We want to offer an overhead gantry that loads, unloads and sorts for 3,000 x 1,500 mm flat-sheet laser cutters. The buyers are sheet-metal job shops that run unattended night shifts: today the cutter waits for someone to clear it. Plan on 60 a year. We have our own sheet-metal, welding, machining, paint and assembly shops, with regular suppliers for castings, forgings, extrusions, mouldings, gears, printed parts, electronics and drives.

It straddles the cutter's shuttle table. The slats run along the sheet's 1,500 side, 67 mm apart and 1,700 long, with their tops 900 mm above the floor; the table's frame stays 60 mm lower. Sheets are steel up to 25 mm, about 890 kg, and some come back cut completely loose. Swap a cut sheet for a fresh one within a minute. Raw stock arrives by forklift in stacks up to 2.5 t, and cut sheets must pile up to the same weight. Parts go from the table to two 1,200 x 800 pallets inside the frame: up to 200 kg each, long ones up to 400 kg and 2.5 m. Reach the whole sheet, turn parts half a turn either way and set them down within 5 mm. Move at 1.8 m/s across the floor and 0.6 m/s vertically. The tool face must come down to 650 mm above the floor. Grippers weigh 25 kg and must change automatically.

Everything, moving parts included, has to stay within 11.5 x 5.5 m and 4.6 m high, and weigh under 12 t empty. Keep an opening 5 m wide and 1.35 m high in the long side for the shuttle table and pallet trucks. The site gives 400 V three-phase, 34 kW, and air at 6 bar. Expect cutting dust and oily sheets. Nothing may drop if power or air fails. Grippers, fence and main control cabinet are separate jobs.

**Design reasoning**

**Three different loads**

A raw sheet is flat on its stack, so nothing gets under it. A cut sheet may be loose pieces, so nothing can hold it from above. Single parts need precise placing. X runs along the machine, Y across.

| Choice | Alternative | Why it loses |
|---|---|---|
| Separate loader and unloader | One carriage for both | About 71 s of motion per swap, before ramps |
| Cut-sheet cart above the stock table | Cart beside it | Adds 1,500 mm to a swept length of 10,408: over 11.5 m |
| Two sorting heads of 250 kg | One large head | A 400 kg part held 200 mm off centre gives 785 N·m; the chosen wrist bearing takes 780 |
| Two-stage lift | One long column | With the upper guide block at 3,220, it stands 3,262 + 1,600 = 4,862 mm high when raised |

**Four machines on one frame**

The sorting bridge runs on top of the runways. The unloader, loader and cart run on rails at 2,822, 1,732 and 980 mm. The loader passes under the raised unloader, so the two swap places together. The price is sequence: the cart must roll forward before the loader reaches the stock, and the bridge waits while the unloader is over the shuttle table.

Eight legs of 200 mm square tube leave one long bay. Its long rails hang inside the legs, so the opening is 1,537 mm high. With the cart at its forward end, 5,460 mm of width stays clear. Two pairs of legs form braced ladders against the bridge's braking. At the sorting end an arch ties the runways and leaves the floor free.

**Lifting sheets**

The loader has 24 suction cups of 160 mm. At 0.6 bar vacuum they hold 24 x 1.2 = 29 kN, against 8.7 kN of sheet. A small cup peels up one corner first, and a sensor checks for a double sheet on steel up to 4 mm thick.

The unloader slides two opposed combs under the sheet, with 44 tines each. Each tine has its bush in a 35 mm finger, leaving 32 mm for a slat. Lowered 1,490 mm, the tine tops lie 10 mm below the sheet and the comb ends 15 mm above the table's frame. With a loose 25 mm sheet, a tine carries 99 N about 440 mm from its bush: 44 N·m on a 16 mm bar, or about 110 MPa. Three knee links stop the fork frame from swinging into the slats.

Each of the two frames hangs on four 6 mm ropes, wound by two chain-coupled shafts.

**Reaching down under a low roof**

The column travels 800 mm. A wheel in it rolls between a fixed rack and the ram's rack, so the tool travels 1,600 mm, from 2,170 to 570 mm above the floor. An air cylinder balances nearly all the empty weight.

The tool hangs 378 mm ahead of the beam's centre. The truck guide blocks sit at -370 and +575 mm, so the tool's axis stays between them. The closed 200 x 350 x 8 beam takes the twist.

**Force needed and available**

Masses are estimates: bridge 670 kg, each head 340 kg plus 250 kg of load.

| Motion | Needed | Available |
|---|---|---|
| Bridge | 1,850 kg x 2 m/s² = 3.7 kN | 2 x 18 N·m x 7 x 0.94 / 0.03 m = 7.9 kN peak |
| Head across | 590 kg x 2 m/s² = 1.2 kN | 1.3 kN rated, 3.9 peak |
| Lift, at column rack | (90 + 2 x 300) kg x 9.81 - 1.7 kN balance = 5.1 kN | 6 x 40 x 0.94 / 0.03 = 7.5 kN rated |
| Wrist | 200 kg plate, 1.5 x 1 m, at 2 rad/s²: 108 N·m | 180 N·m rated |
| Fork hoist | (890 + 600) kg x 9.81 = 14.6 kN | 1,000 N·m / 0.05 m = 20 kN |
| Loaded cart | 3,030 kg x 0.5 m/s² = 1.5 kN | 170 N·m / 0.0639 m = 2.7 kN |

The bridge and heads use ground racks and profile rails for placing accuracy. The three carriages need less, so they run on wheels, and their sprockets climb a roller chain laid along each track. Its spring holds 2,070 N, above the peak pull of 1,995 N per chain.

**Straight rails on welded tube**

Welded runways aren't straight enough for profile rails. Ground strips are jacked true on site and bedded in epoxy, then carry rail and rack. The strips under the beam's rails are bedded too, against one master plate. Shims or slots set the travel pinions' mesh.

**Pieces for 60 machines a year**

At this volume, cut stock and welding avoid most dedicated tooling.

| Family | Material | Process and shape |
|---|---|---|
| Legs, runways, rails, most beams | S355 tube | Sawn, drilled where needed, welded; runways in two lengths |
| Feet, rail brackets, trucks | S235 plate | Laser-cut; brackets also bent |
| Runway seats | S235 flat, 110 x 15 | Ground both sides, drilled on a portal mill; all holes go through, so one part serves either side |
| Head carriage plates | S235, 24 mm | Laser-cut, ground; nothing welded on, so they stay flat |
| Columns, rams | Aluminium 6061-T6 sections | Sawn, drilled; light because they move |
| Drive brackets, wrist plates | Aluminium 6061-T6 | Milled and bored from block |
| Wheels, drums | C45 | Turned; wheels have crowned treads |
| Tines | Stainless 304 bar | Sawn, points at 45° |
| Column covers | S235, 2 mm | Laser-cut, bent |
| Sensor-board covers | PA12 | Sintered powder |

Guides, racks, reducers, motors, cylinders, cups, tool changers and energy chains are bought. Guides have wipers and wheel bearings are sealed against dust.

**Cables that follow every stage**

Servo drives ride in a box on the bridge, so one 400 V trunk feeds all eight. The bridge's chain bends at 125 mm round a 16 mm trunk. Wrist leads hang in two loops of 64 mm radius, one for each lift stage.

**Assembly and service**

Legs are levelled on M20 jacks. Table, cart, loader and unloader go in from the bottom up, then runways, bridge, heads and arch. Truck drives come off outward with their brackets; column covers slide off past the cables.

**Check against the brief**

| Target | Verdict |
|---|---|
| 11.5 x 5.5 x 4.6 m | Met: 10.41 x 4.99 x 4.17 m, swept |
| Under 12 t | Estimated 9.3 to 10.7 t; to be weighed |
| Side opening | Met: 5.46 x 1.54 m with the cart forward |
| Slatted table | Fits by geometry; a 25 mm sheet leaves 15 mm in all between tines and fork cylinders, 10 below it and 5 above, so the lowered height must allow for rail sag, to be worked out and tested |
| 890 kg sheet | Cups and hoist met by calculation; comb withdrawal to be tested |
| Swap in 1 min | Not shown: 39 s of motion at full speed, once loose small parts are sorted, the bridge is clear and the unloader is over the table; ramps, settling and vacuum to be tested. Missed where loose small parts need sorting first; question to the buyers: may these stay tabbed? |
| 2.5 t stacks | Met: cart rated 3 t, worst joist 144 of S355's 355 MPa; table beams 12.3 kN x 2.81 m / 8 = 4.3 kN·m, or 22 MPa; table bearers leave 550 mm gaps for forks, with the cart and loader moved forward first |
| 200 and 400 kg parts | Met: 225 kg with gripper, or 450 kg if both heads share it evenly, against 250 kg per head, so neither may take over 225 kg of the part |
| 1.8 and 0.6 m/s | Met: 2.0 and 0.7 m/s |
| Tool face at 650 mm | Met: 570 mm |
| Half a turn | Met at ±210° for parts on one head; missed for long parts shared by both. A cure needs one head for 400 + 25 = 425 kg, with a larger wrist, lift and beam; question to the buyers: may parts over 225 kg be piled unturned? |
| Whole sheet | Missed by 115 mm at each 3,000 mm end with a straight gripper |
| Two pallets | Met: tool reaches 2.6 m beyond the sheet |
| Within 5 mm | Not shown: runway sag takes about 2 mm; frame sway and gripper play are to be worked out, then the whole tested |
| 34 kW, 400 V | Met by the motors' ratings: all at once, 32.9 kW at about 85% efficiency would draw 39 kW, so the controller keeps the bridge and heads still while a hoist runs, which leaves (32.9 - 2 x 4) / 0.85 = 29 kW but slows sorting; input with losses to be tested, with starts staggered |
| 6 bar air | Cylinders sized at 6 bar; the combs' push under a full sheet is to be tested |
| Automatic gripper change | Changer fitted; to be tested |
| Nothing drops | Brakes, locking changer, check valves and vacuum tank fitted; if a balancer loses its air, the lift's brake must hold 690 kg x 9.81 x 0.03 m / 40 = 5.1 N·m, so its rating is to be confirmed; holding time to be tested |
| Dust and oil | Wipers and seals fitted; life to be tested |

The weak spots stay open until cured or agreed with the buyers:

- **Sheet ends.** At full reach the carriage plate passes 10 mm inside the unloader's track. Small parts at the ends need a gripper cranked by 115 mm, which must go into the grippers' order.
- **Loose small parts.** Tines leave 51 mm gaps, and closed combs leave 138 mm between their tips. Small parts must be sorted first or stay tabbed. On top, each 45° point ends 16 mm farther back. Any loose part whose centre of mass lies less than 138 + 2 x 16 = 170 mm from one end along X can tip into the middle gap, or less than 67 mm from one side along Y between two tines, and fall from 2.38 m, so the controller locks the unloader's lift until the nest's data show none left; the swap then waits for sorting.
- **Comb withdrawal.** Under a loose 25 mm sheet, bush and sheet friction may come close to the cylinder's 4.7 kN of push. Both must be worked out before release; if they exceed it, the cylinders need a larger bore, set higher to clear the sheet and farther apart to clear each other.
- **Runway sag.** With both loaded heads at one side, that runway carries 12.4 kN and sags about 7 mm over 6,300 mm, taken as simply supported. The other sags 3 mm, which moves a fully lowered tool about 2 mm sideways.
- **Off-centre loads.** At 250 kg, the centre of mass must stay within 780 / 2,450 = 0.32 m of the wrist axis at rest. Braking takes part of that, to be worked out for each gripper.
- **Cup frame.** It hangs free once its centring posts leave their guides, so it needs time to settle, which counts in the swap's minute.

**To do next**

The lift lock and the hoist interlock are part of the control cabinet's order, and release waits for the trials of both. The model that follows has the two 250 kg heads, not the larger head that long parts may need.

1. Try the lift lock with a nest of loose small parts and long strips.
2. Measure the input power during sorting and swapping, with the hoist interlock on.
3. Get the buyers' answers on tabbed small parts and unturned long parts before release; a no on the long parts calls for the larger head.

design.py (build123d, millimetres) builds the pieces and their assembly, and ends with product, the parts list, where each made piece names the folder of its shop programs. Part 1 of 6:

FILE: design.py
"""Sheet loading, unloading and part-sorting gantry for a 3000 x 1500 laser cutter.

X runs along the runways toward the sorting end, Y across, Z up. The origin lies on the
floor between the two legs of the sorting end. A side is -1 (near) or +1 (far).
"""

import functools
import math
from collections import namedtuple
from contextlib import contextmanager

from build123d import *


EX, EY, EZ = Vector(1, 0, 0), Vector(0, 1, 0), Vector(0, 0, 1)
SIDES = (-1, 1)
S235, S355, C45, STAINLESS, ALUMINIUM = "mild steel S235", "structural steel S355", "steel C45", "stainless steel 304", "aluminium 6061-T6"
GREY, RED, WHITE, BLUE = "#505256 paint", "#e2312b paint", "#f2f1ee paint", "#4b9fc8 paint"
DARK, BLACK, BRIGHT, ZINC = "blackened steel", "black plastic", "steel", "zinc steel"

# ISO metric coarse threads: pitch, clearance hole, and the spanner size of nuts
PITCH = {3: 0.5, 4: 0.7, 5: 0.8, 6: 1, 8: 1.25, 10: 1.5, 12: 1.75, 16: 2, 20: 2.5}
FINE = 1.5  # the pitch of the M16 and M20 threads on piston rods
CLEARANCE = {3: 3.4, 4: 4.5, 5: 5.5, 6: 6.6, 8: 9, 10: 11, 12: 13.5, 16: 17.5, 20: 22}
CAP_HEAD = {3: (5.5, 2.5), 4: (7, 3), 5: (8.5, 4), 6: (10, 5), 8: (13, 6), 10: (16, 8), 12: (18, 10)}  # ISO 4762: head, key
NUT = {12: (18, 10.8), 20: (30, 18)}  # ISO 4032: across flats, height
SUNK_HEAD = 2.24  # ISO 10642: head over thread
RUNNING = 0.06  # play in a bore that runs
SLIP = 0.02  # play of a keyed shaft that is pushed home by hand
CUT_PLAY = 1  # round a spigot in a laser-cut hole
BED = "epoxy chocking resin, steel filled"
# Cap screws are class 10.9 and go in with threadlocker; seats, threads and earth faces are masked for painting.

Section = namedtuple("Section", "type w h wall r", defaults=(0, 0))
Guide = namedtuple("Guide", "size rail_w rail_h block_w height block_l bolts thread depth under recess grams_m grams")
AirCylinder = namedtuple("AirCylinder", "bore square bolts thread spigot rod rod_thread rod_end neck length")  # length: without the stroke
Fold = namedtuple("Fold", "line t r width base")  # mid-line in XZ, thickness, inside radius, width along Y, the leg that stays flat


def tube(w, h, wall):
    return Section("box", w, h, wall, 2 * wall)


def flat_bar(w, h):
    return Section("rect", w, h)


# ---- Frame
ROW = 1925  # each row of legs from the middle
FRONT_X, GIRDER_X, TIE_X, REAR_X = 0, -6300, -7250, -9550
LEG, LEG_LENGTH = 200, 2500
LEG_TUBE = tube(LEG, LEG, 8)
FOOT_T, LEG_Z = 20, 130
CAP_Z = LEG_Z + LEG_LENGTH
JACK, JACK_LENGTH, JACK_OUT = 20, 200, 130
LONG_JACKS = [(s * JACK_OUT, y) for s in SIDES for y in (150, -500)]
SQUARE_JACKS = [(s * JACK_OUT, t * JACK_OUT) for s in SIDES for t in SIDES]
OUTRIGGER_T, OUTRIGGER_X = 25, 72
CAP_BOLT_X, CAP_BOLT_Y, CAP_W, CAP_OVER = 122, 55, 210, 160
PAD_W, PAD_H, PAD_T, PAD_BOLTS = 168, 230, 15, (110, 130)
SPARE_PAD_Z = 2180
RUNG_TUBE, RUNG_Y, RUNG_Z = tube(100, 100, 4), 34, (700, 1630, 2570)
BRACE_TUBE, BRACE_RUN, BRACE_SLOPE = tube(70, 70, 4), 600, 52
CHORD_Z, CHORD_PLATE, CHORD_BOLT_X = (195, 690), (168, 110, 12), 68
CHORD_LENGTH = 2 * (ROW - LEG / 2 - PAD_T - CHORD_PLATE[2])
LATTICE_TUBE, LATTICE_PITCH, LATTICE_LEAN, LATTICE_BARS = tube(60, 60, 3), 355, 35, 10
SENSOR_Z = (2115, 2200)
EARTH_AT = (-72, 1000)  # across and up the tie leg
BUTTON_BOX, BUTTON_Z, BUTTON_BOLTS, LEAD_HOLE = (72, 72, 50), 1300, 94, 20  # a stop button on each end leg

RUNWAY_TUBE, RUNWAY_HALF, RUNWAY_END = tube(200, 200, 10), 4925, 140  # two lengths, butt welded
RUNWAY_Z = CAP_Z + FOOT_T + RUNWAY_TUBE.h / 2
SEAT_BAR, SEAT_BED, SEAT_Y, SEAT_END = flat_bar(110, 15), 5, 1910, 190
SEAT_SCREWS = [x - k * RUNWAY_HALF for k in (0, 1) for x in range(-90, -4700, -910)]  # with a jacking screw each side while the bed is poured
SEAT_CLEARANCE = 10  # ISO 273 coarse for M8; the flange heads stand between rail and rack, clear of the bridge's stops
SEAT_TOP = RUNWAY_Z + RUNWAY_TUBE.h / 2 + SEAT_BED + SEAT_BAR.h
ARCH_CHANNEL = Section("channel", 140, 70, 6)
ARCH_X, ARCH_Z, ARCH_KNEE, ARCH_MITRE = -40, 3450, 200, 22.5
ARCH_PLATE, ARCH_BOLTS = (260, 190, 10), (200, 110)
ARCH_Y, ARCH_FOOT = ROW + LEG / 2 + ARCH_PLATE[2] + ARCH_CHANNEL.w / 2, RUNWAY_Z - ARCH_PLATE[1] / 2

RAIL_TUBE, RAIL_Y, RAIL_END, RAIL_HALF = tube(180, 180, 5), 1718, 100, 4875
TRACK_BAR, TRACK_Y = flat_bar(75, 15), 1642.5  # the wheels' flanges have 5 of play on each side
CART_RAIL_Y, CART_RAIL_START, CART_RAIL_LENGTH = 1625, -9640, 3720
CART_TRACK_BAR, CART_TRACK_Y = flat_bar(170, 15), 1620  # a sheet of 3000 rises between the two with 35 to spare at each end
CART_WIDE = 40  # the cart's sides, chains and stops lie so much farther out than the other carriages'
UPPER, MIDDLE, LOW = 2822, 1732, 980  # the running faces of the three pairs of tracks
RAIL_FOOT = (160, 160, 15)  # tapped, and welded under a rail at each bracket
RAIL_DEPTH = TRACK_BAR.h + RAIL_TUBE.h
RAIL_DROP = RAIL_DEPTH + RAIL_FOOT[2]  # from a running face to the bracket under it
RAIL_BOLTS, RAIL_SET, RAIL_CAP, RAIL_CAP_T = (70, 110), 6, 170, 10  # four M12 across and along a rail, in slots that set its gauge
RAIL_SPARE_X, RAIL_SMALL_X, RAIL_STUD_X = [-965 - 780 * k for k in range(11)], (-640, -790), -1035
BRACKET_T, BRACKET_DROP, BRACKET_Y, PAD_DROP, GUSSET_T = 8, 240, ROW - LEG / 2 - PAD_T, 130, 8
RAIL_REACH, CART_REACH = 215, 270
TROUGH_BAR, TROUGH_Y = flat_bar(5, 60), 1796
CHAIN_SHELF_BAR, CHAIN_SHELF_LENGTH, SHELF_POST_BAR, SHELF_POST_X = flat_bar(80, 5), 3800, flat_bar(5, 40), [-380 - 820 * k for k in range(10)]

# Roller chain 12B-1 lies on each track as a pin rack and hangs in a sprung tensioner
CHAIN_PITCH, CHAIN_W, CHAIN_H, CHAIN_GAP, CHAIN_Y = 19.05, 22, 16, 12, 1617
CHAIN_TURN, CHAIN_OUT, CHAIN_DROP, CLEVIS = 50, 55, 170, 65
CHAIN_RUN, CART_CHAIN_RUN = 9650, 3700
HANGER_T, HANGER_Y, SPRING_SEAT_Z, SPRING_SEAT_T = 10, 1640, -290, 12
SPRING_D, SPRING_WIRE, SPRING_FITTED, SPRING_FREE, SPRING_COILS = 32, 6, 200, 255, 20  # 2070 N, over the drive's peak pull
TENSION_ROD, ROD_IN_CLEVIS = 380, 24
STOP_BAR, STOP_LENGTH, STOP_Y, BUFFER_Z, BUFFER_D, BUFFER_L = flat_bar(30, 55), 70, 1648, 38, 28, 25
LARGE_BUFFER_D, LARGE_BUFFER_L = 50, 50  # of the carriages
LIFT_BUFFER_D, LIFT_BUFFER_L = 50, 32  # solid, so that a column stands before its balancer's piston reaches a cap

TABLE_X, TABLE_L, TABLE_W, TABLE_LEG_LENGTH, TABLE_FOOT_T, TABLE_SHEET = -8380, 1500, 2960, 315, 15, 3
TABLE_TUBE, TABLE_BEAM, BEARER_Y = tube(150, 150, 4), tube(150, 200, 5), (-1405, -700, 0, 700, 1405)
TABLE_TOP = TABLE_FOOT_T + TABLE_LEG_LENGTH + TABLE_BEAM.h + TABLE_SHEET + TABLE_TUBE.h
STACK_STOP_X, STACK_STOP_Y, STACK_STOP_TOP, STACK_STOP_T = 250, 1512, 775, 15  # they keep the stack clear of the cart's tracks
PROBE_X, PROBE_OUT, PROBE_D, PROBE_LENGTH = -450, 45, 24, 430
PROBE_FOLD = Fold([(-100, 68), (-100, 2), (100, 2), (100, 68)], 4, 4, 100, 1)

# ---- Guides, racks and servo drives, all bought
GUIDE_35 = Guide(35, 34, 29, 70, 55, 112, 50, 8, 14, 9.5, 12, 6300, 1450)
GUIDE_30 = Guide(30, 28, 26, 60, 45, 97, 40, 8, 12, 6, 12, 4470, 880)
GUIDE_25 = Guide(25, 23, 22, 48, 40, 84, 35, 6, 13, 5.5, 9, 3210, 510)
MODULE, RACK, PITCH_LINE, RACK_BOLT_Z = 3, 29, 26, 11
TOOTH = math.pi * MODULE
PINION_TEETH, IDLER_TEETH, PINION_W, PINION_BORE, PINION_SHRINK = 20, 24, 28, 25, 0.04
KEYS = {19: (6, 2.8), 25: (8, 3.3), 45: (14, 3.8)}  # DIN 6885: width, and depth in the hub, by the shaft's diameter
PINION_R, IDLER_R = MODULE * PINION_TEETH / 2, MODULE * IDLER_TEETH / 2
Servo = namedtuple("Servo", "square length bolts thread pilot shaft")
AXIS_SERVO, WRIST_SERVO, SERVO_SHAFT = Servo(110, 200, 92, 8, 95, 30), Servo(80, 150, 63.6, 5, 70, 45), 19
SERVO_FLANGE, PLUG_OUT, PLUG_BACK = 12, 20, 30
SERVO_RATED, SERVO_PEAK, SERVO_RPM, REDUCER_SHARE = 6, 18, 4500, 0.94  # N m, N m, 1/min, efficiency
REDUCER_D, REDUCER_FLANGE, REDUCER_BOLTS, REDUCER_GRIP = 80, 40, 70.7, 20
LONG_NOSE, SHORT_NOSE = (125, 168), (45, 84)  # the reducer's body, and the end of its shaft, from the mounting face
LIFT_CASE, LIFT_CASE_LENGTH, LIFT_PILOT, LIFT_BOLTS, LIFT_SHANK = 140, 120, 130, 116.7, 45  # planetary reducer of size 140
LIFT_PEAK = 12  # N m; the lift drives' current limit keeps rack and pinion under 15 kN
TRAVEL_RATIO, LIFT_RATIO, WRIST_RATIO = 7, 40, 100
BORE_63, BORE_100 = AirCylinder(63, 75, 56.5, 8, 45, 20, 16, 32, 37, 121), AirCylinder(100, 110, 89, 10, 55, 25, 20, 40, 51, 138)  # ISO 15552
PISTON, SPIGOT, COUPLING, GROOVE = 30, 18, 69, (12, 3)  # a rod coupling's length between its shoulders; a sensor groove

# ---- Sorting bridge
BRIDGE_X, BRIDGE_RANGE = -1260, (-4700, 450)
BEAM_TUBE, BEAM_Z = tube(200, 350, 8), 3165
BEAM_FRONT, BEAM_TOP = BRIDGE_X + BEAM_TUBE.w / 2, BEAM_Z + BEAM_TUBE.h / 2
TRUCK_Y, TRUCK_T, TRUCK_BOTTOM, TRUCK_BACK, TRUCK_FRONT = 1955, 20, 2905, -430, 650
END_PLATE_T, END_PLATE_W, END_BOLT_X, END_BOLT_Z = 25, 280, 120, (3075, 3110, 3265, 3310)
BEAM_HALF = TRUCK_Y - END_PLATE_T
WINDOW_W, WINDOW_TOP, PIN_Z, TRUCK_EYE, X_CABLE_X = 124, 3288, (3050, 3090), (230, 3110), -200
X_RAIL_Y, X_PINION_Y, X_BLOCKS = 1880, 1990, (-370, 575)
X_RAIL_SCREWS = [150 - 160 * k for k in range(62)]  # every other hole of the rail's pitch of 80 is left out
X_RAIL_POSITION, Y_SEAT_POSITION = 0.6, 0.65  # position tolerances of the holes for the X rails' and the beam seats' screws
X_RACK_SCREWS = [50 + 250 * k for k in range(40)]  # every other hole is left out
X_STOP_Y, X_STOP_T, X_BUFFER_D, X_BUFFER_L, X_BUFFER_Z = 1912, 25, 80, 120, 96  # the buffers meet the trucks' steel shoes
MESH_SHIM, MESH_SET = 2, 2  # a shim sets each X pinion's mesh, slots each Y pinion's, its screws' play each lift pinion's
SHOE_BAR, SHOE_LENGTH, SHOE_BOLTS = flat_bar(110, 70), 110, (40, 36)
SHOE_Z = SEAT_TOP + GUIDE_35.height + SHOE_BAR.h / 2
X_MOUNT_Z, X_BRACKET_T, X_BRACKET_W, X_BRACKET_WING, X_BRACKET_BOLT_X, X_BRACKET_BOLT_Z = 3040, 50, 230, 85, (-102, -72, 72, 102), 37
OILER_X, OILER_Y, OILER_LENGTH = 88, 25, 84
Y_SEAT_BAR, Y_BED, Y_RAIL_Z, Y_LENGTH = flat_bar(21, 40), 4, (3020, 3310), 3640  # ground strips, bedded together against one master plate
Y_SEAT_SCREWS = [140 + 480 * k for k in range(8)]
Y_RAIL_SCREWS = [60 + 160 * k for k in range(23)]  # every other hole is left out
Y_RACK_BAR, Y_RACK_X, Y_RACK_SCREWS = flat_bar(40, 15), -1200, [70 + 250 * k for k in range(15)]
Y_PINION_X = Y_RACK_X + PITCH_LINE + PINION_R
FACING, FACING_PITCH, FACINGS = (564, 240, 3), 570, 4
LANE_X, LANE_W, LANE_LENGTH = -1318, 170, 1800
TRAY_FOLD = Fold([(-92, 35), (-92, 1.5), (92, 1.5), (92, 35)], 3, 4, LANE_LENGTH, 1)
LINK_H, LINK_T, LOOP_R, LOOP_OUT, LOOP_TAIL = 50, 12, 167, 590, 510
LANE_Z = BEAM_TOP + TRAY_FOLD.t
LOOP_Z = LANE_Z + LINK_H / 2 + LOOP_R
JUNCTION, JUNCTION_X, JUNCTION_Z = (190, 500, 380), -1520, 3320
BEAM_ARM_BAR, BEAM_ARM_LENGTH, TAIL_ARM_LENGTH, TAIL_ARM_X, TAIL_BOLT_X = flat_bar(40, 30), 260, 320, 20, (-270, -150)
RISER_X, RISER_Y, RISER_Z, RISER_D, X_CABLE_Y, LANE_SCREW_Y = -1300, 130, 3170, 84, 60, (35, 65)

# ---- Heads; v runs outward from a head's middle
HEAD_Y, HEAD_OUT, HEAD_APART = 1185, 200, 420
HEAD_RANGE = (-HEAD_OUT, 2 * HEAD_Y - HEAD_APART)  # a cranked gripper spans the last 115 to the sheet's edge
CARRIAGE_T, CARRIAGE_TOP, CARRIAGE_OUTER, CARRIAGE_INNER = 24, 3420, 245, 195  # ground flat, and nothing is welded to it
CARRIAGE_BACK = BEAM_FRONT + Y_BED + Y_SEAT_BAR.w + GUIDE_30.height
CARRIAGE_FRONT = CARRIAGE_BACK + CARRIAGE_T
Y_BLOCK_V, Y_DRIVE_V, SHELF_T, CHEEK_T, HEAD_STOP_Z = 150, 100, 20, 10, 3120
RIB_T, RIB_DEPTH, RIB_V, RIB_SCREW_Z = 15, 100, (-187.5, 114.5), (2460, 2610, 2760, 2910, 3210, 3370)
STROKE, OVERRUN = 800, 10  # of the column, and again of the ram in it; what is left to the buffers at each end
COLUMN_RANGE, LIFT_STOP_Z, LIFT_STOP_X = (-STROKE - OVERRUN, OVERRUN), (2685, 2835), 65  # two stops on the inner rib, out from the plate
COLUMN_CHANNEL, COLUMN_Z, COLUMN_LENGTH, COLUMN_BEVEL = Section("channel", 200, 180, 12), 2245, 1900, 20
COLUMN_BACK = CARRIAGE_FRONT + GUIDE_25.height
Z_RAIL_V, Z_BLOCK_Z, Z_RAIL_LENGTH = 82, (2520, 3220), 1800
Z_RAIL_SCREWS = [60 + 120 * k for k in range(15)]  # every other hole of the rail's pitch of 60 is left out
Z_PINION_Z, Z_RAIL_Z = 2390, 2320
Z_RACK_LENGTH, Z_RACK_Z, Z_RACK_SCREWS, Z_RACK_DOWELS = 94 * TOOTH, 2345, [62.5 + 125 * k for k in range(7)], (125, 750)
DOWEL, TIGHT = 8, 0.02  # pins, and how much smaller their holes are reamed
DIAMOND_D, DIAMOND_LAND, DIAMOND_W, DIAMOND_HEAD, DIAMOND_SHANK = 7.85, 1.5, 6, 12, 11  # the column rack's second pin
IDLER_Z, IDLER_X, IDLER_PIN, IDLER_WINDOW = 3280, CARRIAGE_FRONT + PITCH_LINE + IDLER_R, 16, 84
NEEDLE_D, NEEDLE_W = 22, 22
FIXED_RACK_Z, RAM_RACK_Z = IDLER_Z - 89 * TOOTH, IDLER_Z - 4 * TOOTH
IDLER_BAR, IDLER_BLOCK_LENGTH, IDLER_BLOCK_V, IDLER_BOLTS, IDLER_DOWEL_Z, IDLER_PIN_LENGTH = flat_bar(30, 35), 170, 29.5, 104, 72, 70
RAM_TUBE, RAM_Z, RAM_LENGTH = Section("box", 120, 120, 10, 4), 2330, 1800
RAM_BACK = IDLER_X + IDLER_R + PITCH_LINE
TOOL_X = RAM_BACK + RAM_TUBE.h / 2
RAM_RAIL_V, RAM_BLOCK_Z, RAM_CORNER = 42, (2470, 3150), 54
PACKER_BAR, PACKER_LENGTH = flat_bar(60, 32), 140
COVER_Z, COVER_DEPTH, COVER_FRONT, COVER_SCREW_Z = 2265, 220, -745, (2400, 3030, 3900)
COVER_FOLD = Fold([(-101, COVER_DEPTH), (-101, 26), (-76, 1), (76, 1), (101, 26), (101, COVER_DEPTH)], 2, 3, 1820, 2)
PANEL_FOLD = Fold([(-103, 55), (-103, 1), (103, 1), (103, 55)], 2, 3, 980, 1)
COVER_SCREW_X, PANEL_PROUD = -875, 3
BALANCER_V, BALANCER_LENGTH, BALANCER_STROKE, BALANCER_SEAT_T, COLUMN_FOOT_T = 167, 1440, 850, 25, 20
BALANCER_OUT = BORE_63.neck + (BALANCER_STROKE - STROKE) / 2  # the piston never reaches its caps
BALANCER_Z = COLUMN_Z + COUPLING + BALANCER_OUT
BALANCER_X = CARRIAGE_FRONT + 65
WRIST_PLATE, WRIST_PLATE_T, WRIST_D, WRIST_BODY, WRIST_LENGTH, WRIST_BOLT_R = 140, 20, 133, 113, 65, 61.5
TOOL_CIRCLE, TOOL_FLANGE, TOOL_PILOT, CHANGER, CHANGER_H = 80, 100, 50, 110, 75  # ISO 9409-1-80-6-M8
TOOL_Z = RAM_Z - WRIST_PLATE_T - WRIST_LENGTH - CHANGER_H
WRIST_RANGE, WRIST_TORQUE, WRIST_RPM, HEAD_PAYLOAD = 210, 2.4, 3000, 250  # degrees; the motor's N m and 1/min; kg
BOARD, BOARD_BOLTS, BOARD_AT, STANDOFF = (70, 110, 1.6), (62, 102), (-775, 3125), 10
BOARD_COVER, BOARD_COVER_WALL, BOARD_COVER_BOLTS = (90, 130, 35), 2.5, 146
REGULATOR_AT, VALVES_AT, HOSES_AT = (-800, 3305), (-895, 3020), (-880, 3170)
CLAMP, CLAMP_PITCH, CLAMP_BORE, CLAMP_SPACER_D = (36, 30, 27), 20, 8, 20  # twin clamp, DIN 3015-3 group 1
CHEEK_CLAMP_AT, CHEEK_SPACER, COLUMN_CLAMP_AT, COLUMN_SPACER = (-778, 3400), 30, (-890, 3760), 12  # the wrist's leads hang between the two
HANGING_R, HANGING_Z, COVER_NOTCH = 64, 3255, 30  # a hanging loop has eight diameters of its leads; the cover's room round their inlet

# ---- Unloader, loader and cart; heights count from their running faces, those of the fork and cup frames from the floor
SIDE_Y, SIDE_T = 1595, 15  # outer face of the side plates
INSIDE = SIDE_Y - SIDE_T
WHEEL_D, WHEEL_FLANGE_D, WHEEL_FROM, WHEEL_FLANGE, WHEEL_TO = 125, 145, 42, 90, 100
CROWN, FLANGE_TAPER = 1500, 2  # the tread's radius across, and how far the flange's face leans
BEARING_BORE, BEARING_D, BEARING_W, BEARING_RACE, BEARING_Z, SLEEVE_D = 30, 72, 19, 44.6, (42, 76), 40  # 6306, one each side of the tread's middle
AXLE_D, AXLE_SPIGOT_D, END_WASHER = 70, 36, (38, 5)
GUARD_OUT, GUARD_W, GUARD_Z, GUARD_BOLTS = 108, 200, 86, 244
GUARD_FOLD = Fold([(-140, GUARD_OUT - 2), (-98, GUARD_OUT - 2), (-98, 2), (98, 2), (98, GUARD_OUT - 2), (140, GUARD_OUT - 2)], 4, 4, 128, 2)
SHAFT_BAR, FLANGE_BOLTS = Section("round", 40, 40), 144  # bright bar, h9
CROSS_PIN = 12
TRAVEL_TEETH, HOIST_TEETH, SPROCKET_W, SPROCKET_HUB, SPROCKET_PIN = 21, 24, 11, 38, 22
TRAVEL_R, HOIST_R = (CHAIN_PITCH / 2 / math.sin(math.pi / n) for n in (TRAVEL_TEETH, HOIST_TEETH))
TRAVEL_Z, HOIST_Z, HOIST_X, HOIST_CHAIN_Y = CHAIN_H / 2 + TRAVEL_R, 100, (-650, 550), -1075
TRAVEL_HALF, HOIST_HALF = CHAIN_Y + SPROCKET_HUB, INSIDE - 3
ROPE, ROPE_R, ROPE_Y = 6, 50, 1480
DRUM_HUB, DRUM_HUB_D, DRUM_FLANGE, DRUM_FLANGE_D, DRUM_BARREL = 30, 60, 8, 130, 56
DRUM_Y = ROPE_Y - DRUM_BARREL / 2 - DRUM_FLANGE - DRUM_HUB
WEB_Y, WEB_T, GEARBOX, GEARBOX_W, GEARBOX_BOLTS, GEARBOX_PIN, SLOT = -1000, 10, 180, 150, 130, 170, 46
HOIST_BOX, HOIST_BOX_W, HOIST_BOLTS, HOIST_MOTOR_D, HOIST_MOTOR_END = ((-110, 170), (-110, 125)), 200, 170, 220, 540  # about its hollow shaft
HOIST_MOTOR_AT, SHRINK_DISC = (8, HOIST_MOTOR_D / 2 + 2), (100, 32)  # the motor's axis below the shaft and out from the web
TRAVEL_PLUGS, HOIST_PLUGS = [(x, 0, 190) for x in (175, 225)], [(x, 0, 300) for x in (300, 350)]
DECK, DECK_BOLTS = (1650, 1045, 3), (1600, 900)
DECK_Y = (-1050, 0, 1050)
JOIST_TUBE, JOIST_Y = tube(60, 40, 3), (-1300, -525, 0, 525, 1000, 1300)  # the web is the seventh
LIP_T, LIP_HALF, LIP_NOTCH, RIB_Y = 8, 1400, 120, (-1400, -700, 700, 1400)
SHEET_KG, STACK_NEWTONS, AIR_BAR = 890, 29400, 6  # one sheet 3000 x 1500 x 25, and 3000 kg on a deck
CROSS_TUBE = tube(100, 160, 5)
ROPE_END, ROPE_NUTS = 60, 25  # the terminal's length, and what its stud has over for two nuts
SPACER_TUBE = Section("tube", 20, 20, 3)  # welded through a hollow section wherever a bolt squeezes it
CABLE_HOLE, RAM_HOLE, VENT_D, GROMMET_T, GROMMET_SQUEEZE = 30, 40, 60, 2, 0.4

UNLOADER_X, UNLOADER_RANGE, UNLOADER_WHEELS, UNLOADER_BEAM_X, UNLOADER_BEAM_Z, UNLOADER_LIFT = -3790, (-4600, 100), 300, 470, -110, 1500
UNLOADER_BEAM_TOP = UNLOADER_BEAM_Z + CROSS_TUBE.h / 2
UNLOADER_TIE_X, UNLOADER_TIE_Z, TIE_POST_Y = 680, (55, 160), [450 * k - 1125 for k in range(6)]
CREST, CREST_X, CREST_Y, CREST_SLOTS = (2240, 160, 5), -495, 450, 5  # a slotted rib on the rear beam
AIR_TANK, AIR_TANK_AT, TANK_FEET = (190, 500), (135, 900), 300
FORK_TUBE, FORK_TUBE_Y, FORK_TUBE_Z, FORK_HALF = tube(80, 100, 6), 1465, 2545, 1760
FORK_TIE_TUBE, FORK_TOP = tube(120, 60, 5), FORK_TUBE_Z + FORK_TUBE.h / 2
STRIPPER_X, STRIPPER_T, FORK_STROKE = 820, 12, 750  # its inner face
FINGER_W, NOTCH_Z = 35, 2400  # the slats of the cutter's table pass between the stripper's fingers
BUSH_BORE, BUSH_D, BUSH_LENGTH, BUSH_FLANGE_D, BUSH_FLANGE = 20, 23, 20, 30, 1.5
COMB_TUBE, COMB_Z, COMB_END_T, COMB_SHIM, COMB_LUG_T = tube(60, 140, 4), 2420, 12, 2, 25
COMB_X = STRIPPER_X + BORE_100.neck + COUPLING + FORK_STROKE + COMB_LUG_T + COMB_TUBE.w / 2
COMB_HALF = FORK_TUBE_Y + FORK_TUBE.w / 2 + GUIDE_25.height + COMB_SHIM
FORK_RAIL_Z, FORK_RAIL_X, FORK_BLOCK_X = 2530, 600, (1400, 1700)
FORK_RAIL_SCREWS = [40 + 120 * k for k in range(10)]  # every other hole is left out
TINE_BAR, TINE_PITCH, TINES, TINE_Z = Section("round", 16, 16), 67, 44, 2372
TINE_Y = [(k - (TINES - 1) / 2) * TINE_PITCH for k in range(TINES)]
BUSH_Z = TINE_Z + (BUSH_BORE - TINE_BAR.w) / 2 - 0.3  # a loaded tine sags onto the bottom of its bush
FORK_CYLINDER_Z, FORK_SPEED = 2475, 150  # 40 clear above the tines, for a sheet of 25; mm/s

# Three knee links, two across and one along, leave the fork frame free only to rise and sink
LINK_TUBE, LINK_EYE, LINK_REACH, KNEE_DROP, LUG_T, LUG_R = tube(80, 40, 3), flat_bar(45, 45), 950, 60, 10, 25
LINK_EYE_LENGTH, LUG_GAP, LINK_PIN_LENGTH, LINK_HEAD = 96, 100, 120, flat_bar(30, 40)
LINK_LENGTH, KNEE_OUT = LINK_REACH - LINK_EYE.w, math.sqrt(LINK_REACH ** 2 - KNEE_DROP ** 2)
LINK_FOOT, SIDE_LINK_X, REAR_LINK_Y = 40, -250, 400
LINK_Z = FORK_TOP + LINK_FOOT + 2 * KNEE_DROP

LOADER_X, LOADER_RANGE, LOADER_WHEELS, LOADER_HALF, LOADER_DECK = -8295, (-150, 6600), 485, 865, 213
LOADER_CHANNEL, LOADER_FRONT = Section("channel", 250, 100, 8), 760
CUP_TUBE, CUP_FRAME_Z, CUP_X, CUP_Y = tube(80, 80, 4), 1650, (-640, -215, 215, 640), (-1050, -600, -150, 150, 600, 1050)
CUP_D, CUP_H, CUP_SIDE_Y, CUP_STEM = 160, 55, 1460, 25  # at 0.6 bar of vacuum the 24 cups hold 29 kN, three times the sheet
CUP_BOSS_BAR, VACUUM_TANK, VACUUM_TANK_AT, VACUUM_FEET = Section("round", 30, 30), (120, 800), (-105, 600), 450
PEEL_OUT, PEEL_Y, PEEL_T, PEEL_STROKE, PEEL_CUP = 68, 1330, 8, 25, (60, 25)  # a small cup lifts one corner of the sheet first
PEEL_DROP = CUP_H + CUP_TUBE.r  # from its bracket down to the sheet
PEEL_BORE, PEEL_SQUARE, PEEL_LENGTH, PEEL_BOLTS, PEEL_ROD = 32, 48, 70, 32.5, 12  # ISO 21287
FITTING_D, FITTING_REACH, FITTING_Z = 14, 22, 9  # a push-in fitting: its ports from the stud's axis and shoulder
LOADER_LIFT = CUP_FRAME_Z - CUP_TUBE.h / 2 - CUP_H - TABLE_TOP  # down to the last sheet on the table
POST_D, POST_LENGTH, POST_X, POST_Y, POST_GUIDE_Z, POST_GUIDE_T = 50, 420, 915, 1140, (-29, 110), 12
POST_TIP, POST_TIP_D, POST_PLAY = 30, 16, 6  # the tip finds its guide from 20 off
POST_BAR = Section("round", POST_D, POST_D)
CART_X, CART_RANGE, CART_WHEELS, CART_HALF, CART_DECK, CART_SHAFT_X = -8660, (-150, 2130), 520, 850, 185, 260
CART_LIP_RISE = 22  # the closed tines just clear it, and the first sheet sinks 40 onto the deck

# Long energy chains; each is drawn as a lying part and a travelling part
DUCT_W, DUCT_H, DUCT_WALL, DUCT_Y, DUCT_SCREW_X = 76, 36, 5, 1754, (-3650, -3750)
DUCT_START, DUCT_LENGTH, GLIDE = -7300, 7100, 0.5
DIVIDER, DIVIDER_THREAD = 16, 24  # the tapped block in a chain's end bracket
UNLOADER_CHAIN_FIXED, BRIDGE_CHAIN_FIXED, LOADER_CHAIN_FIXED, CART_CHAIN_FIXED, HEAD_CHAIN_FIXED, RAM_LOOP_Z = -6400, -3750, -4200, -7100, 300, 3280
UNLOADER_DUCT_SCREW_X = tuple(UNLOADER_CHAIN_FIXED - x for x in (0, 100))
ARM_T, ARM_ROOT, ARM_BOLT_X, ARM_BOX = 8, (690, 760), (740, 860), (1010, 1700)
UPPER_DUCT_Z, MIDDLE_DUCT_Z = (track - TRACK_BAR.h + DUCT_H / 2 for track in (UPPER, MIDDLE))
BRIDGE_CHAIN_R, LOADER_CHAIN_R = 125, 100  # eight diameters of the cables in them
UNLOADER_TAIL_Z, LOADER_RUN_Z, CART_RUN_Z, CART_TAIL_Z = 2875, 1840, 975, 1225
BRIDGE_LOOP_Z, LOADER_TAIL_Z = UPPER_DUCT_Z + 2 * BRIDGE_CHAIN_R + 2, LOADER_RUN_Z + 2 * LOADER_CHAIN_R + 2
BRIDGE_TAIL_Z = BEAM_Z - BEAM_TUBE.h / 2 - BEAM_ARM_BAR.h - DUCT_H / 2  # the upper run passes under the beam, and the loop rolls in front of it
BRIDGE_LOOP = ([(525, UPPER_DUCT_Z), (700, UPPER_DUCT_Z), (700, BRIDGE_LOOP_Z), (285, BRIDGE_LOOP_Z), (150, BRIDGE_TAIL_Z), (-300, BRIDGE_TAIL_Z)],
               BRIDGE_CHAIN_R)
UNLOADER_LOOP = ([(-300, UPPER_DUCT_Z), (-90, UPPER_DUCT_Z), (-90, 3055), (-400, 3055), (-600, UNLOADER_TAIL_Z), (-880, UNLOADER_TAIL_Z)], 105)
LOADER_RUN_END, LOADER_RUN_SCREW_X = -7900, (-4250, -4350)  # a fixed length of chain leads round the sorting end and back along a steel shelf
LOADER_WAY = ([(-3800, MIDDLE_DUCT_Z), (182, MIDDLE_DUCT_Z), (182, 1992), (-60, 1992), (-230, LOADER_RUN_Z), (LOADER_RUN_END, LOADER_RUN_Z)], 120)
LOADER_LOOP = ([(720, LOADER_RUN_Z), (570, LOADER_RUN_Z), (570, LOADER_TAIL_Z), (880, LOADER_TAIL_Z)], LOADER_CHAIN_R)
CART_LOOP = ([(560, CART_RUN_Z), (370, CART_RUN_Z), (370, CART_TAIL_Z), (620, CART_TAIL_Z)], 120)
CART_DUCT_W, CART_DUCT_Y, CART_DUCT_X, CART_DUCT_LENGTH, CART_ARM_X, CART_ARM_BOLTS = 50, 1785, -7680, 1460, 560, 70
CART_TRAY_FOLD = Fold([(0, 2.5), (106, 2.5), (106, 100)], 5, 7, CART_DUCT_LENGTH, 0)
CART_ARM_FOLD = Fold([(175, 3), (3, 3), (3, 100)], 6, 8, 120, 0)


# ---- Holes. Each table serves the piece, its drilling and the screws that go into it.
Bore = namedtuple("Bore", "kind size at along depth blind")


def bores(kind, size, spots, depth, along=-EZ, blind=False):
    """Holes that enter at the spots; a spot of two numbers lies on top of a plate that is depth thick."""
    return [Bore(kind, size, Vector(*spot, depth) if len(tuple(spot)) == 2 else Vector(spot), along, depth, blind) for spot in spots]


plain, clear, tapped, fine, reamed, sunk = (functools.partial(bores, kind) for kind in ("plain", "clear", "tapped", "fine", "reamed", "sunk"))


def grid(across, along=None, x=0, y=0):
    """The four corners of a bolt pattern about (x, y)."""
    return [(x + s * across / 2, y + t * (along or across) / 2) for s in SIDES for t in SIDES]


def pair(apart, x=0, y=0):
    return [(x + s * apart / 2, y) for s in SIDES]


def level(spots, z):
    return [(x, y, z) for x, y in spots]


def within(places, start, length):
    """Those of the places that lie on a length of stock, measured from its start."""
    return [x - start for x in places if 0 < x - start < length]


def diameter(hole):
    return CLEARANCE[hole.size] if hole.kind in ("clear", "sunk") else hole.size


def pitch_of(hole):
    return FINE if hole.kind == "fine" else PITCH[hole.size]


def threads(holes):
    return [{"male": False, "d": h.size, "pitch": pitch_of(h), "from": list(h.at), "to": list(h.at + h.along * h.depth)}
            for h in holes if h.kind in ("tapped", "fine")]


def stud(size, length, pitch=None):
    """The thread of a bought part that screws in below its origin."""
    return [{"male": True, "d": size, "pitch": pitch or PITCH[size], "from": [0, 0, 0], "to": [0, 0, -length]}]


# ---- Features, each used inside a BuildPart
def drill(holes):
    tools = []
    for hole in holes:
        mouth, r = Plane(hole.at, z_dir=hole.along), diameter(hole) / 2
        tools.append(Solid.make_cylinder(r, hole.depth, mouth))
        if hole.kind == "sunk":
            head = SUNK_HEAD * hole.size / 2
            tools.append(Solid.make_cone(head, r, head - r, mouth))
        if hole.blind:  # the drill runs two pitches past a tap, and ends in its point
            core, run = (r - 0.25, 0) if hole.kind == "reamed" else ((hole.size - pitch_of(hole)) / 2, 2 * pitch_of(hole))
            tools.append(Solid.make_cylinder(core, hole.depth + run, mouth))
            tools.append(Solid.make_cone(core, 0, core * math.tan(math.radians(31)), mouth.offset(hole.depth + run)))
    add(tools, mode=Mode.SUBTRACT)


def cut_length(section, length, start=0, end=0):
    """Stock along X from 0, with its ends mitred about Z."""
    with BuildSketch(Plane.YZ.offset(-section.w)) as profile:
        if section.type == "round":
            Circle(section.w / 2)
        elif section.type == "tube":
            Circle(section.w / 2)
            Circle(section.w / 2 - section.wall, mode=Mode.SUBTRACT)
        elif section.type == "channel":
            Rectangle(section.w, section.h, align=(Align.CENTER, Align.MIN))
            with Locations((0, section.wall)):
                Rectangle(section.w - 2 * section.wall, section.h, align=(Align.CENTER, Align.MIN), mode=Mode.SUBTRACT)
        else:
            RectangleRounded(section.w, section.h, section.r) if section.r else Rectangle(section.w, section.h)
        if section.type == "box":
            room = (section.w - 2 * section.wall, section.h - 2 * section.wall)
            RectangleRounded(*room, section.r - section.wall, mode=Mode.SUBTRACT) if section.r > section.wall else Rectangle(*room, mode=Mode.SUBTRACT)
    extrude(profile.sketch, amount=length + 2 * section.w)
    split(bisect_by=Plane((0, 0, 0), z_dir=(1, -math.tan(math.radians(start)), 0)), keep=Keep.TOP)
    split(bisect_by=Plane((length, 0, 0), z_dir=(1, -math.tan(math.radians(end)), 0)), keep=Keep.BOTTOM)


def plate(corners, t, r=0, mode=Mode.ADD, plane=Plane.XY):
    """An outline with its corners rounded, extruded by t."""
    with BuildSketch(plane) as outline:
        Polygon(*corners, align=None)
        if r:
            fillet(outline.vertices(), r)
    extrude(outline.sketch, amount=t, dir=plane.z_dir, mode=mode)


def oblong(w, h, x=0, y=0):
    return [(x - w / 2, y - h / 2), (x + w / 2, y - h / 2), (x + w / 2, y + h / 2), (x - w / 2, y + h / 2)]


def both_sides(half):
    """A whole outline from its half at +X."""
    return [*half, *((-x, y) for x, y in reversed(half))]


def octagon(square, corner):
    a, b = square / 2, square / 2 - corner
    return both_sides([(b, -a), (a, -b), (a, b), (b, a)])


def slot(x, y, width, way, t):
    """A round-ended slot that runs out of a plate along Y."""
    with BuildSketch() as outline:
        with Locations((x, y + way * 200)):
            SlotCenterToCenter(400, width, rotation=90)
    extrude(outline.sketch, amount=t, mode=Mode.SUBTRACT)


def slotted(holes, play):
    """Clearance holes in a plate on XY, drawn out along X by the play each way."""
    for hole in holes:
        with BuildSketch(Plane.XY.offset(hole.at.Z)) as outline, Locations((hole.at.X, hole.at.Y)):
            SlotCenterToCenter(2 * play, diameter(hole))
        extrude(outline.sketch, amount=-hole.depth, mode=Mode.SUBTRACT)


def band(line, r, thick, width, y=0, mode=Mode.ADD):
    """A strip that follows a mid-line in XZ round bends of radius r."""
    with BuildSketch(Plane.XZ.offset(-y)) as strip:
        with BuildLine():
            FilletPolyline(*line, radius=r) if len(line) > 2 else Line(*line)
        trace(line_width=thick)
    extrude(strip.sketch, amount=width / 2, both=True, mode=mode)


def fold(sheet):
    band(sheet.line, sheet.r + sheet.t / 2, sheet.t, sheet.width)


def turn(profile, mode=Mode.ADD):
    """A profile of (radius, z), revolved about Z."""
    with BuildSketch(Plane.XZ) as half:
        Polygon(*profile, align=None)
    revolve(half.sketch, Axis.Z, mode=mode)


def disc(d, start, end, x=0, y=0, mode=Mode.ADD):
    with Locations((x, y, (start + end) / 2)):
        Cylinder(d / 2, abs(end - start), mode=mode)


def boss(d, at, along, length, mode=Mode.ADD):
    add(Solid.make_cylinder(d / 2, length, Plane(at, z_dir=along)), mode=mode)


def block(xs, ys, zs, mode=Mode.ADD):
    with Locations(tuple(sum(span) / 2 for span in (xs, ys, zs))):
        Box(*(abs(b - a) for a, b in (xs, ys, zs)), mode=mode)


def about(size):
    return (-size / 2, size / 2)


# ---- The list of pieces
PIECES, MAKERS = {}, {}


def listed(name, entry):
    def enter(make):
        PIECES[name], MAKERS[name] = entry, functools.cache(make)
        return MAKERS[name]
    return enter


def made(name, material, finish):
    return listed(name, {"folder": name.lower().replace(" ", "_"), "material": material, "finish": finish})


def bought(name, sold_as, finish, grams, holes=(), **more):
    return listed(name, {"bought": sold_as, "finish": finish, "grams": round(grams), **({"threads": threads(holes)} if threads(holes) else {}), **more})


def standard(name, number, make):
    listed(name, {"bought": number})(make)
    return name


# ---- Standard parts
def hexagon(across_flats, start, end, mode=Mode.ADD):
    with BuildSketch(Plane.XY.offset(start)) as flats:
        RegularPolygon(across_flats / 2, 6, major_radius=False)
    extrude(flats.sketch, amount=end - start, mode=mode)


def make_cap_screw(d, length):
    head, socket = CAP_HEAD[d]
    with BuildPart() as screw:
        turn([(0, -length), (d / 2 - 0.6, -length), (d / 2, 0.6 - length), (d / 2, 0), (head / 2, 0), (head / 2, 0.9 * d), (head / 2 - d / 10, d), (0, d)])
        hexagon(socket, 0.45 * d, d, Mode.SUBTRACT)
    return screw.part


def make_sunk_screw(d, length):
    head = SUNK_HEAD * d / 2
    with BuildPart() as screw:
        turn([(0, -length), (d / 2 - 0.6, -length), (d / 2, 0.6 - length), (d / 2, d / 2 - head), (head, 0), (0, 0)])
        hexagon(CAP_HEAD[d][1] - 1, -0.4 * d, 0, Mode.SUBTRACT)
    return screw.part


def make_button_screw(d, length):
    with BuildPart() as screw:
        turn([(0, -length), (d / 2 - 0.6, -length), (d / 2, 0.6 - length), (d / 2, 0), (0.875 * d, 0), (0.875 * d, 0.15 * d), (0.7 * d, 0.36 * d),
              (0.36 * d, 0.55 * d), (0, 0.55 * d)])
        hexagon(CAP_HEAD[d][1] - 1, 0.2 * d, 0.55 * d, Mode.SUBTRACT)
    return screw.part


def make_flange_screw(d, length):
    with BuildPart() as screw:
        add(make_cap_screw(d, length))
        turn([(0, 0), (d, 0), (d, 0.15 * d), (0.7 * d, 0.3 * d), (0, 0.3 * d)])
    return screw.part


def make_nut(d):
    with BuildPart() as nut:
        hexagon(NUT[d][0], 0, NUT[d][1])
        disc(d, 0, NUT[d][1], mode=Mode.SUBTRACT)
    return nut.part


def make_pin(d, start, end):
    with BuildPart() as pin:
        disc(d, start, end)
        chamfer(pin.edges().filter_by(GeomType.CIRCLE), 0.6)
    return pin.part


def make_ring(outer, inner, height):
    with BuildPart() as ring:
        disc(outer, 0, height)
        disc(inner, 0, height, mode=Mode.SUBTRACT)
    return ring.part


@functools.cache
def cap_screw(d, length):
    return standard(f"Screw M{d}x{length}", f"ISO4762 M{d}x{length}", lambda: make_cap_screw(d, length))


@functools.cache
def sunk_screw(d, length):
    return standard(f"Countersunk screw M{d}x{length}", f"ISO10642 M{d}x{length}", lambda: make_sunk_screw(d, length))


@functools.cache
def button_screw(d, length):
    return standard(f"Button screw M{d}x{length}", f"ISO7380 M{d}x{length}", lambda: make_button_screw(d, length))


@functools.cache
def flange_screw(d, length):
    name = f"Flange screw M{d}x{length}"
    bought(name, f"socket head screw M{d} x {length} with ribbed flange {2 * d}, for slots", DARK, (20 + 0.8 * length) * (d / 12) ** 2,
           threads=stud(d, length))(functools.partial(make_flange_screw, d, length))
    return name


for size in NUT:
    standard(f"Nut M{size}", f"ISO4032 M{size}", functools.partial(make_nut, size))
standard("Jack", f"ROD M{JACK}x{JACK_LENGTH}", lambda: make_pin(JACK, -JACK_LENGTH, 0))
standard("Tension rod", f"ROD M12x{TENSION_ROD}", lambda: make_pin(12, -TENSION_ROD, 0))
for name, d, length in (("Cross pin", CROSS_PIN, 60), ("Link pin", BUSH_BORE, LINK_PIN_LENGTH), ("Rack dowel", DOWEL, 40), ("Idler dowel", DOWEL, 45),
                        ("Tool dowel", DOWEL, 16)):
    standard(name, f"ISO2338 {d}x{length}", functools.partial(make_pin, d, 0, length))
bought("Idler pin", f"hardened and ground pin ISO 8734, {IDLER_PIN} x {IDLER_PIN_LENGTH}", BRIGHT, 110)(functools.partial(make_pin, IDLER_PIN, 0, IDLER_PIN_LENGTH))
bought("Idler bearing", "needle roller bearing HK1622, 16 x 22 x 22", BRIGHT, 24)(functools.partial(make_ring, NEEDLE_D, IDLER_PIN + RUNNING / 2, NEEDLE_W))
WHEEL_BEARING = "sealed ball bearing 6306-2RS, 30 x 72 x 19"
bought("Bearing inner ring", WHEEL_BEARING, BRIGHT, 110)(functools.partial(make_ring, BEARING_RACE, BEARING_BORE, BEARING_W))
bought("Bearing outer ring", WHEEL_BEARING, BRIGHT, 240)(functools.partial(make_ring, BEARING_D, BEARING_RACE + RUNNING, BEARING_W))


@bought("Bush", "flanged polymer plain bearing 20 x 23 x 21, runs dry", BLACK, 4)
def make_bush():
    """Its flange stands on z = 0."""
    with BuildPart() as bush:
        disc(BUSH_FLANGE_D, 0, BUSH_FLANGE)
        disc(BUSH_D + TIGHT, -BUSH_LENGTH, 0)
        disc(BUSH_BORE + RUNNING, -BUSH_LENGTH, BUSH_FLANGE, mode=Mode.SUBTRACT)
        chamfer(bush.edges().filter_by(GeomType.CIRCLE).group_by(Axis.Z)[0], 0.5)
    return bush.part


@bought("Rack diamond pin", f"diamond locating pin, hardened, shank {DOWEL} p6 x {DIAMOND_SHANK}, head {DIAMOND_D} x {DIAMOND_HEAD}", BRIGHT, 7)
def make_rack_diamond_pin():
    """Its head stands on z = 0; it bears on two lands across Y, and is relieved along X."""
    with BuildPart() as pin:
        disc(DIAMOND_D, 0, DIAMOND_HEAD)
        chamfer(pin.edges().group_by(Axis.Z)[-1], 0.6)
        plate(both_sides([(DIAMOND_LAND / 2, -DIAMOND_D / 2), (DIAMOND_W / 2, 0), (DIAMOND_LAND / 2, DIAMOND_D / 2)]), DIAMOND_HEAD, mode=Mode.INTERSECT)
        disc(DOWEL + TIGHT, -DIAMOND_SHANK, 0)
        chamfer(pin.edges().group_by(Axis.Z)[0], 0.6)
    return pin.part


# ---- Profile rail guides
def rail_profile(guide, play=0):
    w, h, waist = guide.rail_w / 2 + play, guide.rail_h, 0.15 * guide.rail_w
    return both_sides([(w, 0), (w, 0.3 * h), (w - waist, 0.45 * h), (w - waist, 0.6 * h), (w, 0.75 * h), (w, h + play)])


def rail_holes(guide, places):
    grip = guide.rail_h - guide.recess
    return clear(guide.thread, [(x, 0, grip) for x in places], grip)


def block_holes(guide):
    return tapped(guide.thread, level(grid(guide.bolts), guide.height), guide.depth)

def make_rail(guide, length, places):
    with BuildPart() as rail:
        plate(rail_profile(guide), length, plane=Plane.YZ)
        drill(rail_holes(guide, places) + plain(CAP_HEAD[guide.thread][0] + 1, [(x, 0, guide.rail_h) for x in places], guide.recess))
    return rail.part


def make_guide_block(guide):
    with BuildPart() as carriage:
        block(about(0.7 * guide.block_l), about(guide.block_w), (guide.under, guide.height))
        block(about(guide.block_l), about(guide.block_w - 2), (guide.under, guide.height - 2))  # end caps with double wipers
        plate(rail_profile(guide, RUNNING / 2), guide.block_l, mode=Mode.SUBTRACT, plane=Plane.YZ.offset(-guide.block_l / 2))
        drill(block_holes(guide))
    return carriage.part


def guide_name(guide):
    return f"profile rail guide size {guide.size}, four ball rows, with wipers"


for guide in (GUIDE_35, GUIDE_30, GUIDE_25):
    bought(f"Guide block {guide.size}", guide_name(guide), DARK, guide.grams, block_holes(guide))(functools.partial(make_guide_block, guide))
X_START = SEAT_END - 2 * RUNWAY_HALF  # the X rails and all long racks come in butted lengths
X_RAIL_PLACES = within(X_RAIL_SCREWS, X_START, 2 * RUNWAY_HALF)
for name, guide, length, places in (("X rail", GUIDE_35, 2 * RUNWAY_HALF, X_RAIL_PLACES), ("Y rail", GUIDE_30, Y_LENGTH, Y_RAIL_SCREWS),
                                    ("Z rail", GUIDE_25, Z_RAIL_LENGTH, Z_RAIL_SCREWS), ("Fork rail", GUIDE_25, FORK_HALF - FORK_RAIL_X, FORK_RAIL_SCREWS)):
    bought(name, guide_name(guide), DARK, guide.grams_m * length / 1000)(functools.partial(make_rail, guide, length, places))


# ---- Racks and pinions
RACK_SET = "rack and pinion set, module 3, hardened and ground"
RACK_RECESS, FLANK = 9, math.tan(math.radians(20))
LIFT_NOSE, LIFT_HUB, LIFT_SOCKET = COLUMN_BACK - CARRIAGE_BACK - 1, 30, 35  # from the lift reducer's mounting face: pinion's end, output hub, bore
DRAW_SCREW, DRAW_RECESS = (12, 100), (20, 13)  # a central screw holds the lift pinion on the floor of that bore; its counterbore, DIN 974
LIFT_PINION_LENGTH = LIFT_NOSE + LIFT_SOCKET
LIFT_PINION_HOLE = clear(DRAW_SCREW[0], [(0, 0, DRAW_RECESS[1])], LIFT_PINION_LENGTH - DRAW_RECESS[1], EZ)


def rack_side_holes(places):
    """Screws that pass across the rack from its +Y side."""
    return clear(8, [(x, RACK / 2 - RACK_RECESS, RACK_BOLT_Z) for x in places], RACK - RACK_RECESS, -EY)


def rack_back_holes(places):
    return tapped(8, [(x, 0, 0) for x in places], 17, EZ)


RACK_DOWEL_HOLES = reamed(DOWEL - TIGHT, [(x, RACK / 2, RACK_BOLT_Z) for x in Z_RACK_DOWELS], RACK, -EY)


def make_rack(length, places, from_behind, dowels):
    """Along X with its back on z = 0; there is a gap at x = 0."""
    root, tip = PITCH_LINE - 1.25 * MODULE, RACK
    low, high = TOOTH / 4 + 1.25 * MODULE * FLANK - 0.05, TOOTH / 4 - MODULE * FLANK - 0.05
    teeth = [((k + 0.5) * TOOTH + dx, z) for k in range(int(length / TOOTH + 0.01)) for dx, z in ((-low, root), (-high, tip), (high, tip), (low, root))]
    with BuildPart() as rack:
        side = Wire.make_polygon([(x, -RACK / 2, z) for x, z in [(0, 0), (0, root), *teeth, (length, root), (length, 0)]])
        extrude(Face(side), amount=RACK, dir=EY, clean=False)
        drill(rack_back_holes(places) if from_behind else rack_side_holes(places)
              + plain(14, [(x, RACK / 2, RACK_BOLT_Z) for x in places], RACK_RECESS, -EY) + dowels)
    return rack.part


def polar(r, angle):
    return (r * math.cos(angle), r * math.sin(angle))


def keyed_bore(d, start, end, tight=0):
    width, depth = KEYS[d]
    disc(d - tight, start, end, mode=Mode.SUBTRACT)
    block((0, d / 2 + depth), about(width), (start, end), Mode.SUBTRACT)


def key(d, start, end):
    width, depth = KEYS[d]
    block((0, d / 2 + depth - 0.3), about(width), (start, end))


def gear(count):
    """Involute teeth from z = 0 up, one of them on +X."""
    pitch = MODULE * count / 2
    base, root, tip = pitch * math.cos(math.atan(FLANK)), pitch - 1.25 * MODULE, pitch + MODULE
    roll = lambda r: math.tan(math.acos(base / r)) - math.acos(base / r)
    half = lambda r: (TOOTH / 4 - 0.1) / pitch + roll(pitch) - roll(max(r, base))
    with BuildSketch() as wheel:
        with BuildLine():
            for k in range(count):
                mid, step = 2 * math.pi * k / count, 2 * math.pi / count
                up, down = ([polar(r, mid + s * half(r)) for r in (root, base, (base + tip) / 2, tip)] for s in SIDES)
                for flank in (up, down):
                    Line(*flank[:2])
                    ThreePointArc(*flank[1:])
                Line(up[-1], down[-1])
                Line(down[0], polar(root, mid + step - half(root)))
        make_face()
    extrude(wheel.sketch, amount=PINION_W)


for name, length, places, behind in (("X rack", 2 * RUNWAY_HALF, X_RACK_SCREWS, False), ("Y rack", Y_LENGTH, Y_RACK_SCREWS, False),
                                     ("Column rack", Z_RACK_LENGTH, Z_RACK_SCREWS, False), ("Doubling rack", Z_RACK_LENGTH, Z_RACK_SCREWS, True)):
    bought(name, RACK_SET, DARK, 5.9 * length, rack_back_holes(places) if behind else ())(functools.partial(make_rack, length, places, behind,
            RACK_DOWEL_HOLES if name == "Column rack" else []))


@bought("Pinion", RACK_SET, DARK, 540)
def make_pinion():
    with BuildPart() as pinion:
        gear(PINION_TEETH)
        keyed_bore(PINION_BORE, 0, PINION_W, PINION_SHRINK)
    return pinion.part


@bought("Lift pinion", RACK_SET, DARK, 1400)
def make_lift_pinion():
    """Its teeth are cut on a keyed shank, which slides into the reducer with anti-fretting paste."""
    with BuildPart() as pinion:
        gear(PINION_TEETH)
        disc(LIFT_SHANK - SLIP, PINION_W, LIFT_PINION_LENGTH)
        chamfer(pinion.edges().group_by(Axis.Z)[-1], 1)
        key(LIFT_SHANK, LIFT_NOSE - LIFT_HUB + 4, LIFT_PINION_LENGTH - 2)
        drill(LIFT_PINION_HOLE + plain(DRAW_RECESS[0], [(0, 0, 0)], DRAW_RECESS[1], EZ))
    return pinion.part


@bought("Doubling wheel", RACK_SET, BRIGHT, 810)
def make_doubling_wheel():
    with BuildPart() as wheel:
        gear(IDLER_TEETH)
        disc(NEEDLE_D - TIGHT, 0, PINION_W, mode=Mode.SUBTRACT)
    return wheel.part


# ---- Servos and reducers
AXIS_MOTOR = "AC servo motor 400 V 2.8 kW, 6 N m, 4500 rpm, with 24 V holding brake and multiturn encoder"
WRIST_MOTOR = "AC servo motor 400 V 0.75 kW, 2.4 N m, 3000 rpm, with 24 V holding brake and multiturn encoder"


def servo_holes(servo):
    return clear(servo.thread, grid(servo.bolts), SERVO_FLANGE)


def servo_plug(servo):
    """Where the hybrid cable leaves, and its way: sideways on the large motor, backward on the small one."""
    return (Vector(servo.square / 2 + PLUG_OUT, 0, servo.length - PLUG_BACK), EX) if servo is AXIS_SERVO else (Vector(0, 0, servo.length + PLUG_OUT), EZ)


def make_servo(servo):
    """The flange lies on z = 0, the shaft points down."""
    plug, way = servo_plug(servo)
    with BuildPart() as case:
        plate(octagon(servo.square, 4), SERVO_FLANGE)
        plate(octagon(servo.square, 0.28 * servo.square), servo.length - 45, 4)
        plate(octagon(servo.square - 3, 0.28 * servo.square), servo.length, 6)  # brake and encoder housing
        disc(servo.pilot - 0.03, -3, 0)
        boss(26, plug, -way, PLUG_OUT + 5)  # keyed M23 socket
        disc(0.55 * servo.square + 1, 20, servo.length - 50, mode=Mode.SUBTRACT)
        disc(SERVO_SHAFT + RUNNING, -3, servo.length - 15, mode=Mode.SUBTRACT)
        drill(servo_holes(servo))
    return case.part


def make_rotor(servo):
    with BuildPart() as rotor:
        disc(SERVO_SHAFT, -servo.shaft, servo.length - 16)
        disc(0.55 * servo.square, 20 + RUNNING, servo.length - 50 - RUNNING)
        key(SERVO_SHAFT, 2 - servo.shaft, 22 - servo.shaft)
    return rotor.part


for name, finish in (("Travel servo", GREY), ("Lift servo", "aluminium")):
    bought(name, AXIS_MOTOR, finish, 6500)(functools.partial(make_servo, AXIS_SERVO))
bought("Servo rotor", AXIS_MOTOR, BRIGHT, 2400)(functools.partial(make_rotor, AXIS_SERVO))
bought("Wrist servo", WRIST_MOTOR, "black paint", 2400)(functools.partial(make_servo, WRIST_SERVO))
bought("Wrist rotor", WRIST_MOTOR, BRIGHT, 900)(functools.partial(make_rotor, WRIST_SERVO))

REDUCER_MOUNT = clear(8, grid(REDUCER_BOLTS), REDUCER_GRIP)  # counterbored under the motor, so that a drive comes off from its own side
REDUCER_HOLES = (REDUCER_MOUNT + plain(14, level(grid(REDUCER_BOLTS), REDUCER_FLANGE), REDUCER_FLANGE - REDUCER_GRIP)
                 + tapped(AXIS_SERVO.thread, level(grid(AXIS_SERVO.bolts), REDUCER_FLANGE), 16))
CARRIER_D, CARRIER_Z, HUB_D, SUN_D = 60, (-32, -12), 40, 16


def make_reducer(nose):
    """It is mounted by the face on z = 0 and takes the motor on top."""
    with BuildPart() as case:
        plate(octagon(AXIS_SERVO.square, 4), REDUCER_FLANGE)
        turn([(0, 0), (REDUCER_D / 2 - 0.02, 0), (REDUCER_D / 2 - 0.02, 1 - nose[0]), (REDUCER_D / 2 - 1, -nose[0]), (0, -nose[0])])
        disc(AXIS_SERVO.pilot + 0.03, REDUCER_FLANGE - 4, REDUCER_FLANGE, mode=Mode.SUBTRACT)
        disc(HUB_D + RUNNING, 0, REDUCER_FLANGE - 5 + RUNNING, mode=Mode.SUBTRACT)
        disc(CARRIER_D + 1, CARRIER_Z[0] - RUNNING, CARRIER_Z[1] + RUNNING, mode=Mode.SUBTRACT)
        disc(PINION_BORE + RUNNING, -nose[0], 0, mode=Mode.SUBTRACT)
        disc(SERVO_SHAFT + 7, 0, REDUCER_FLANGE, mode=Mode.SUBTRACT)
        drill(REDUCER_HOLES)
    return case.part


def make_reducer_input():
    with BuildPart() as hub:
        disc(HUB_D, RUNNING, REDUCER_FLANGE - 5)
        disc(SUN_D, CARRIER_Z[1] - 12, 1)  # sun wheel
        keyed_bore(SERVO_SHAFT, REDUCER_FLANGE - AXIS_SERVO.shaft - 1, REDUCER_FLANGE, -SLIP)  # F7, for the servo's k6 shaft
    return hub.part


def make_reducer_output(nose):
    with BuildPart() as shaft:
        disc(CARRIER_D, *CARRIER_Z)  # planet carrier
        disc(SUN_D + RUNNING, CARRIER_Z[1] - 13, CARRIER_Z[1], mode=Mode.SUBTRACT)
        disc(PINION_BORE, -nose[1], CARRIER_Z[0])
        key(PINION_BORE, 2 - nose[1], PINION_W - 2 - nose[1])
    return shaft.part


REDUCERS = {"X": (TRAVEL_RATIO, LONG_NOSE), "Y": (TRAVEL_RATIO, SHORT_NOSE)}
for axis, (ratio, nose) in REDUCERS.items():
    sold_as = f"planetary reducer {ratio}:1, sealed, with keyed input and a nose of {nose[0]}"
    bought(f"{axis} reducer", sold_as, GREY if axis == "Y" else RED, 2500 + 20 * nose[0], REDUCER_HOLES)(functools.partial(make_reducer, nose))
    bought(f"{axis} reducer input", sold_as, BRIGHT, 280)(make_reducer_input)
    bought(f"{axis} reducer output", sold_as, BRIGHT, 800)(functools.partial(make_reducer_output, nose))

LIFT_REDUCER = f"planetary reducer {LIFT_RATIO}:1 of size {LIFT_CASE}, 460 N m, taper roller bearings for 15 kN, hollow keyed output, with motor adapter"
LIFT_MOUNT = clear(10, grid(LIFT_BOLTS), REDUCER_GRIP)
